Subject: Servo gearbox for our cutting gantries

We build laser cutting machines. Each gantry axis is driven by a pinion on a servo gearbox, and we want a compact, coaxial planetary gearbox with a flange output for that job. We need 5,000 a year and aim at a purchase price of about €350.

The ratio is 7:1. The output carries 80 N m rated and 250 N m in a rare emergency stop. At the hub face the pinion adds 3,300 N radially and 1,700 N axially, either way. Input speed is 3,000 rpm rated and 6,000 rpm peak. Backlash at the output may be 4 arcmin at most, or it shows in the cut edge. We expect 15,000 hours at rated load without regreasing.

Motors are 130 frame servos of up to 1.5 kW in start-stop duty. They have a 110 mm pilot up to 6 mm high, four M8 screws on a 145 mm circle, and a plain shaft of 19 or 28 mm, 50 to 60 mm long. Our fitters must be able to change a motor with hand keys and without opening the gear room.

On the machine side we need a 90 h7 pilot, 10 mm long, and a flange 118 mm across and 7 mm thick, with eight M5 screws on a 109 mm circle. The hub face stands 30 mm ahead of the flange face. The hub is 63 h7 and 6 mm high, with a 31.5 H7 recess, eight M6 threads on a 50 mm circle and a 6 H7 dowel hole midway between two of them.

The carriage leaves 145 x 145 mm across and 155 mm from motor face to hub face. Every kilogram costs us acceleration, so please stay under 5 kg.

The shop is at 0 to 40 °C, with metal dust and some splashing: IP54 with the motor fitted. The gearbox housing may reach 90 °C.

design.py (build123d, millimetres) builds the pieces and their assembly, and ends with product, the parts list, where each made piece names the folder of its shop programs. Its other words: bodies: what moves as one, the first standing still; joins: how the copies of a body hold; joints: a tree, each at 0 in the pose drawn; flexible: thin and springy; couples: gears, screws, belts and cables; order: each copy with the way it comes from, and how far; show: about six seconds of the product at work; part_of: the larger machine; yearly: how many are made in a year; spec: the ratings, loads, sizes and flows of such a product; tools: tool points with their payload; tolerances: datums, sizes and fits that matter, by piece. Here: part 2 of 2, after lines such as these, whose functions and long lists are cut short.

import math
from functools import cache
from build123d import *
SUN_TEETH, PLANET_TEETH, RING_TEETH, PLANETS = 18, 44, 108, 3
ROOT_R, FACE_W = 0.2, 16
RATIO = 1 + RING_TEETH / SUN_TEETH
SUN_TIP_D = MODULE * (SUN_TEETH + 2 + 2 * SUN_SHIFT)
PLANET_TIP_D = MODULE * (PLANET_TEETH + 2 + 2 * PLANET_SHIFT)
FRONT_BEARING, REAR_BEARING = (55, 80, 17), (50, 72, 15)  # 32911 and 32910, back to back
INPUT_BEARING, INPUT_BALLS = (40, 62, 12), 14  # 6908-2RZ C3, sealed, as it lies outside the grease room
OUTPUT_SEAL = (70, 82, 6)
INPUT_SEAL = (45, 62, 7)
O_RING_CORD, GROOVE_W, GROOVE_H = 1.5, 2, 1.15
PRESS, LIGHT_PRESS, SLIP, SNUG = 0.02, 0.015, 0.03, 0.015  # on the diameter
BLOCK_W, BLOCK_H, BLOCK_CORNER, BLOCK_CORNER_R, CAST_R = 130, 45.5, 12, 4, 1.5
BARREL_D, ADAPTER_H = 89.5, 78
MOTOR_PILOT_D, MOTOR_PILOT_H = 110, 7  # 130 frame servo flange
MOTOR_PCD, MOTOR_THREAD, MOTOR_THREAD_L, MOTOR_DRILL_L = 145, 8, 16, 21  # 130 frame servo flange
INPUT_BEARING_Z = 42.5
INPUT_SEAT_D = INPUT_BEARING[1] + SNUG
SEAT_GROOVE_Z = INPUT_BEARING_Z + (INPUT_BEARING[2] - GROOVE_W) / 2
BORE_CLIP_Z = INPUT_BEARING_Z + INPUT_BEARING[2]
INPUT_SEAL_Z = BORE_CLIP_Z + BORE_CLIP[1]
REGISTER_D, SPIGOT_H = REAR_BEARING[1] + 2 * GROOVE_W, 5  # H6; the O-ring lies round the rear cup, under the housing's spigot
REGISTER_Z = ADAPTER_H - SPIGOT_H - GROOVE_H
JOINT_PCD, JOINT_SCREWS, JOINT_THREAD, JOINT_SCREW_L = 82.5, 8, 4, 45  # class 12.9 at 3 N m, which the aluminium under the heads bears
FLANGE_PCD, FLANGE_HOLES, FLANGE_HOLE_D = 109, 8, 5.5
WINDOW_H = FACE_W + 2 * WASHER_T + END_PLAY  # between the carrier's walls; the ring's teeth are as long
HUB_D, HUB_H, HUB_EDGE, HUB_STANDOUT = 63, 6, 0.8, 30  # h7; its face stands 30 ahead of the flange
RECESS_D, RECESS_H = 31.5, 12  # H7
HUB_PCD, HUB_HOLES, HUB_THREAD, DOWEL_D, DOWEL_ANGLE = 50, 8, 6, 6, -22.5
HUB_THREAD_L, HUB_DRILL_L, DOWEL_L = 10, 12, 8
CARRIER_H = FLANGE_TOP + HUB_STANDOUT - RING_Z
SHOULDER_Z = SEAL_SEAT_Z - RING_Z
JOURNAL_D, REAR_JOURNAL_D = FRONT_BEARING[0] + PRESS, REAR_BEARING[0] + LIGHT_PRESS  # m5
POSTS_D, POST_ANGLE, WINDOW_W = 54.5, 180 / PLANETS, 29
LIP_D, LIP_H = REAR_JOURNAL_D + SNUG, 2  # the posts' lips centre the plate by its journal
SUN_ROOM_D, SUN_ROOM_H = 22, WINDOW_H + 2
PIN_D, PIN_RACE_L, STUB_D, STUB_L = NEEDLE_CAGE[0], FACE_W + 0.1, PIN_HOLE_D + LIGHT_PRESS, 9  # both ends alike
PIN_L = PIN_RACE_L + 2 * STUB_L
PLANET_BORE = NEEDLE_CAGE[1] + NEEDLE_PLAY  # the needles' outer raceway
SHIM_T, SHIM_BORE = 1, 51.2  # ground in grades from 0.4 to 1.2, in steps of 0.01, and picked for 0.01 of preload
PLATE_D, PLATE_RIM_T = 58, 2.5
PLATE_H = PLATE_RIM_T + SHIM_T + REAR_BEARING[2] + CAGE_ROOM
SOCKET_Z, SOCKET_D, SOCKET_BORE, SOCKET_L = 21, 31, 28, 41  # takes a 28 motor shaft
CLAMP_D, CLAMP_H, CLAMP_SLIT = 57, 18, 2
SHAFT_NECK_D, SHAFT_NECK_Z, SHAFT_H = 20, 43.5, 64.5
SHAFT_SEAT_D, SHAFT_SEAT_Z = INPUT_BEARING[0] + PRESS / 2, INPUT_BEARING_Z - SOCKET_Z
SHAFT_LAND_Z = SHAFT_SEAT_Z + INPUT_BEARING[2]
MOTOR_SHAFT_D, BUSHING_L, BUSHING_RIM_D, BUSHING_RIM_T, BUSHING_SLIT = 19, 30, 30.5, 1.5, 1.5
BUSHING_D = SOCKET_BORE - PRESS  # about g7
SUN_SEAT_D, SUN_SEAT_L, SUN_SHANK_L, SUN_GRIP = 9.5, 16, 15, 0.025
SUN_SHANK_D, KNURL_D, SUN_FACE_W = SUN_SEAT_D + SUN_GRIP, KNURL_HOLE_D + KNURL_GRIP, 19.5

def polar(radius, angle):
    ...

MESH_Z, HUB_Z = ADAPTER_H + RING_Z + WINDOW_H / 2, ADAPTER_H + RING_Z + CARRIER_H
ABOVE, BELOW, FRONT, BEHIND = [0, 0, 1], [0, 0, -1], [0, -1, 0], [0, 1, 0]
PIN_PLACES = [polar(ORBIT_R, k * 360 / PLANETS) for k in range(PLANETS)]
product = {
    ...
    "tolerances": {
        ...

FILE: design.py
        "Carrier": {"general": "ISO 2768-mK", "datums": [[JOURNAL_D / 2 + 2, 0, SHOULDER_Z], [JOURNAL_D / 2, 0, SHOULDER_Z - FRONT_BEARING[2] / 2]], "features": [
            {"at": [HUB_D / 2, 0, CARRIER_H - HUB_H / 2], "size": "h7", "position": 0.02, "ra": 0.8},
            {"at": [RECESS_D / 2, 0, CARRIER_H - RECESS_H / 2], "size": "H7"},
            {"at": [JOURNAL_D / 2, 0, SHOULDER_Z - FRONT_BEARING[2] / 2], "size": "js5", "ra": 0.8},
            {"at": [*polar(LIP_D / 2, POST_ANGLE), -LIP_H / 2], "size": "JS6", "position": 0.008},
            {"at": [OUTPUT_SEAL[0] / 2, 0, SHOULDER_Z + OUTPUT_SEAL[2] / 2], "size": "h9", "ra": 0.4},
            {"at": [*polar(HUB_PCD / 2, DOWEL_ANGLE), CARRIER_H - DOWEL_L / 2], "size": "H7"},
            {"at": [*polar(SUN_ROOM_D / 2 + 3, POST_ANGLE), 0], "place": 0.03},
            *[{"at": [*polar(SUN_ROOM_D / 2 + 2, k * 360 / PLANETS), WINDOW_H], "place": 0.04} for k in range(PLANETS)],
            *[{"at": [*at, WINDOW_H + STUB_L / 2], "size": "H6", "position": 0.014} for at in PIN_PLACES]]},
        "Carrier plate": {"general": "ISO 2768-mK", "datums": [[SUN_ROOM_D / 2 + 2, 0, PLATE_H], [REAR_JOURNAL_D / 2, 0, PLATE_H / 2]], "features": [
            {"at": [REAR_JOURNAL_D / 2, 0, PLATE_H / 2], "size": "js5", "ra": 0.8},
            {"at": [PLATE_D / 2 - 2, 0, PLATE_RIM_T], "place": 0.03},
            *[{"at": [*at, PLATE_H - STUB_L / 2], "size": "H6", "position": 0.014} for at in PIN_PLACES]]},
        "together": [["Carrier", "Carrier plate"]],
        "Preload shim": {"datums": [[PLATE_D / 2 - 2, 0, 0]], "features": [{"at": [PLATE_D / 2 - 2, 0, SHIM_T], "place": 0.005}]},
        "Motor adapter": {"datums": [[*polar(JOINT_PCD / 2, 180 / JOINT_SCREWS), ADAPTER_H], [REGISTER_D / 2, 0, ADAPTER_H - SPIGOT_H / 2]], "features": [
            {"at": [REGISTER_D / 2, 0, ADAPTER_H - SPIGOT_H / 2], "size": "H6"},
            {"at": [REGISTER_D / 2 - 1.5, 0, REGISTER_Z], "place": 0.03},
            *[{"at": [INPUT_SEAT_D / 2, 0, z], "size": "JS7", "position": 0.015, "ra": 0.8} for z in (INPUT_BEARING_Z + 3, BORE_CLIP_Z - 3, INPUT_SEAL_Z + INPUT_SEAL[2] / 2)],
            {"at": [INPUT_BEARING[1] / 2 + GROOVE_H, 0, SEAT_GROOVE_Z + GROOVE_W / 2], "size": "H9"},
            {"at": [*polar(MOTOR_PILOT_D / 2, 45), MOTOR_PILOT_H / 2], "size": "H7", "position": 0.03}]},
        "Input shaft": {"general": "ISO 2768-mK", "datums": [[INPUT_SEAL[0] / 2 - 1, 0, SHAFT_LAND_Z], [SHAFT_SEAT_D / 2, 0, SHAFT_SEAT_Z + INPUT_BEARING[2] / 2]], "features": [
            {"at": [SHAFT_SEAT_D / 2, 0, SHAFT_SEAT_Z + INPUT_BEARING[2] / 2], "size": "js5", "ra": 0.8},
            {"at": [INPUT_SEAL[0] / 2, 0, (SHAFT_LAND_Z + SHAFT_NECK_Z) / 2], "size": "h9", "ra": 0.4},
            {"at": [0, -(SOCKET_D - SLIP) / 2, CLAMP_H / 2], "size": "js7"},
            {"at": [0, SOCKET_BORE / 2, SOCKET_L / 2], "size": "H6", "position": 0.01},
            {"at": [SUN_SEAT_D / 2, 0, SHAFT_H - SUN_SEAT_L / 2], "size": "JS5", "position": 0.01}]},
        "Clamp collar": {"general": "ISO 2768-mK", "features": [{"at": [SOCKET_D / 2, 0, CLAMP_H / 2], "size": "H7"}]},
        "Bushing": {"general": "ISO 2768-mK", "datums": [[BUSHING_RIM_D / 2 - 0.4, 0, 0], [BUSHING_D / 2, 0, BUSHING_L / 2]], "features": [
            {"at": [BUSHING_D / 2, 0, BUSHING_L / 2], "size": "js7"},
            {"at": [MOTOR_SHAFT_D / 2, 0, BUSHING_L / 2], "size": "H7", "position": 0.02}]},
        "Sun gear": {"datums": [[SUN_TIP_D / 2 - 0.7, 0, 0], [SUN_TIP_D / 2, 0, SUN_FACE_W / 2]], "features": [
            {"at": [SUN_SHANK_D / 2, 0, -SUN_SHANK_L / 2], "size": "js5", "position": 0.007, "ra": 0.4}]},
        "Planet gear": {"datums": [[PLANET_BORE / 2 + 1.5, 0, 0], [*polar(PLANET_TIP_D / 2, 0), FACE_W / 2]], "features": [
            {"at": [PLANET_BORE / 2, 0, FACE_W / 2], "size": "JS5", "position": 0.008, "ra": 0.2},
            {"at": [PLANET_BORE / 2 + 1.5, 0, FACE_W], "place": 0.02}]},
        "Planet pin": {"datums": [[PIN_D / 2 - 1, 0, PIN_L - STUB_L], [PIN_D / 2, 0, PIN_L / 2]], "features": [
            {"at": [PIN_D / 2, 0, PIN_L / 2], "size": "js5", "ra": 0.2},
            *[{"at": [STUB_D / 2, 0, z], "size": "js5", "position": 0.007} for z in (STUB_L / 2, PIN_L - STUB_L / 2)],
            {"at": [PIN_D / 2 - 1, 0, STUB_L], "place": 0.04}]},
    },
    "part_of": "servo axis of a robot or laser gantry",
    "spec": {
        "size": [BLOCK_W, None, HUB_Z],
        "grams": 4200,
        "ip": 54, "rpm": 6000, "celsius": [0, 90],  # with the motor on; peak input speed, rated 3000
        "mates": [["Housing-1", f"PCD {FLANGE_PCD}"], ["Carrier-1", f"PCD {HUB_PCD}"], ["Motor adapter-1", f"PCD {MOTOR_PCD}"]],
        "work": [{"drive": "input", "by": "motor", "out": "output", "travel": 360 / RATIO, "newtons": 80000, "rated": 13000}],  # the rated input torque; the motor is the user's
        "loads": [{"joint": "output", "newton_metres": 250},  # emergency stop; rated 80
                  {"on": "Carrier-1", "newtons": 3300, "way": [1, 0, 0], "at": [0, 0, HUB_Z]},
                  *[{"on": "Carrier-1", "newtons": 1700, "way": way, "at": [0, 0, HUB_Z]} for way in (ABOVE, BELOW)]],
    },
    "show": [
        {"move": {"input": 360 * RATIO}, "seconds": 4, "steady": True}, {"move": {"input": 180 * RATIO}, "seconds": 2}],
}
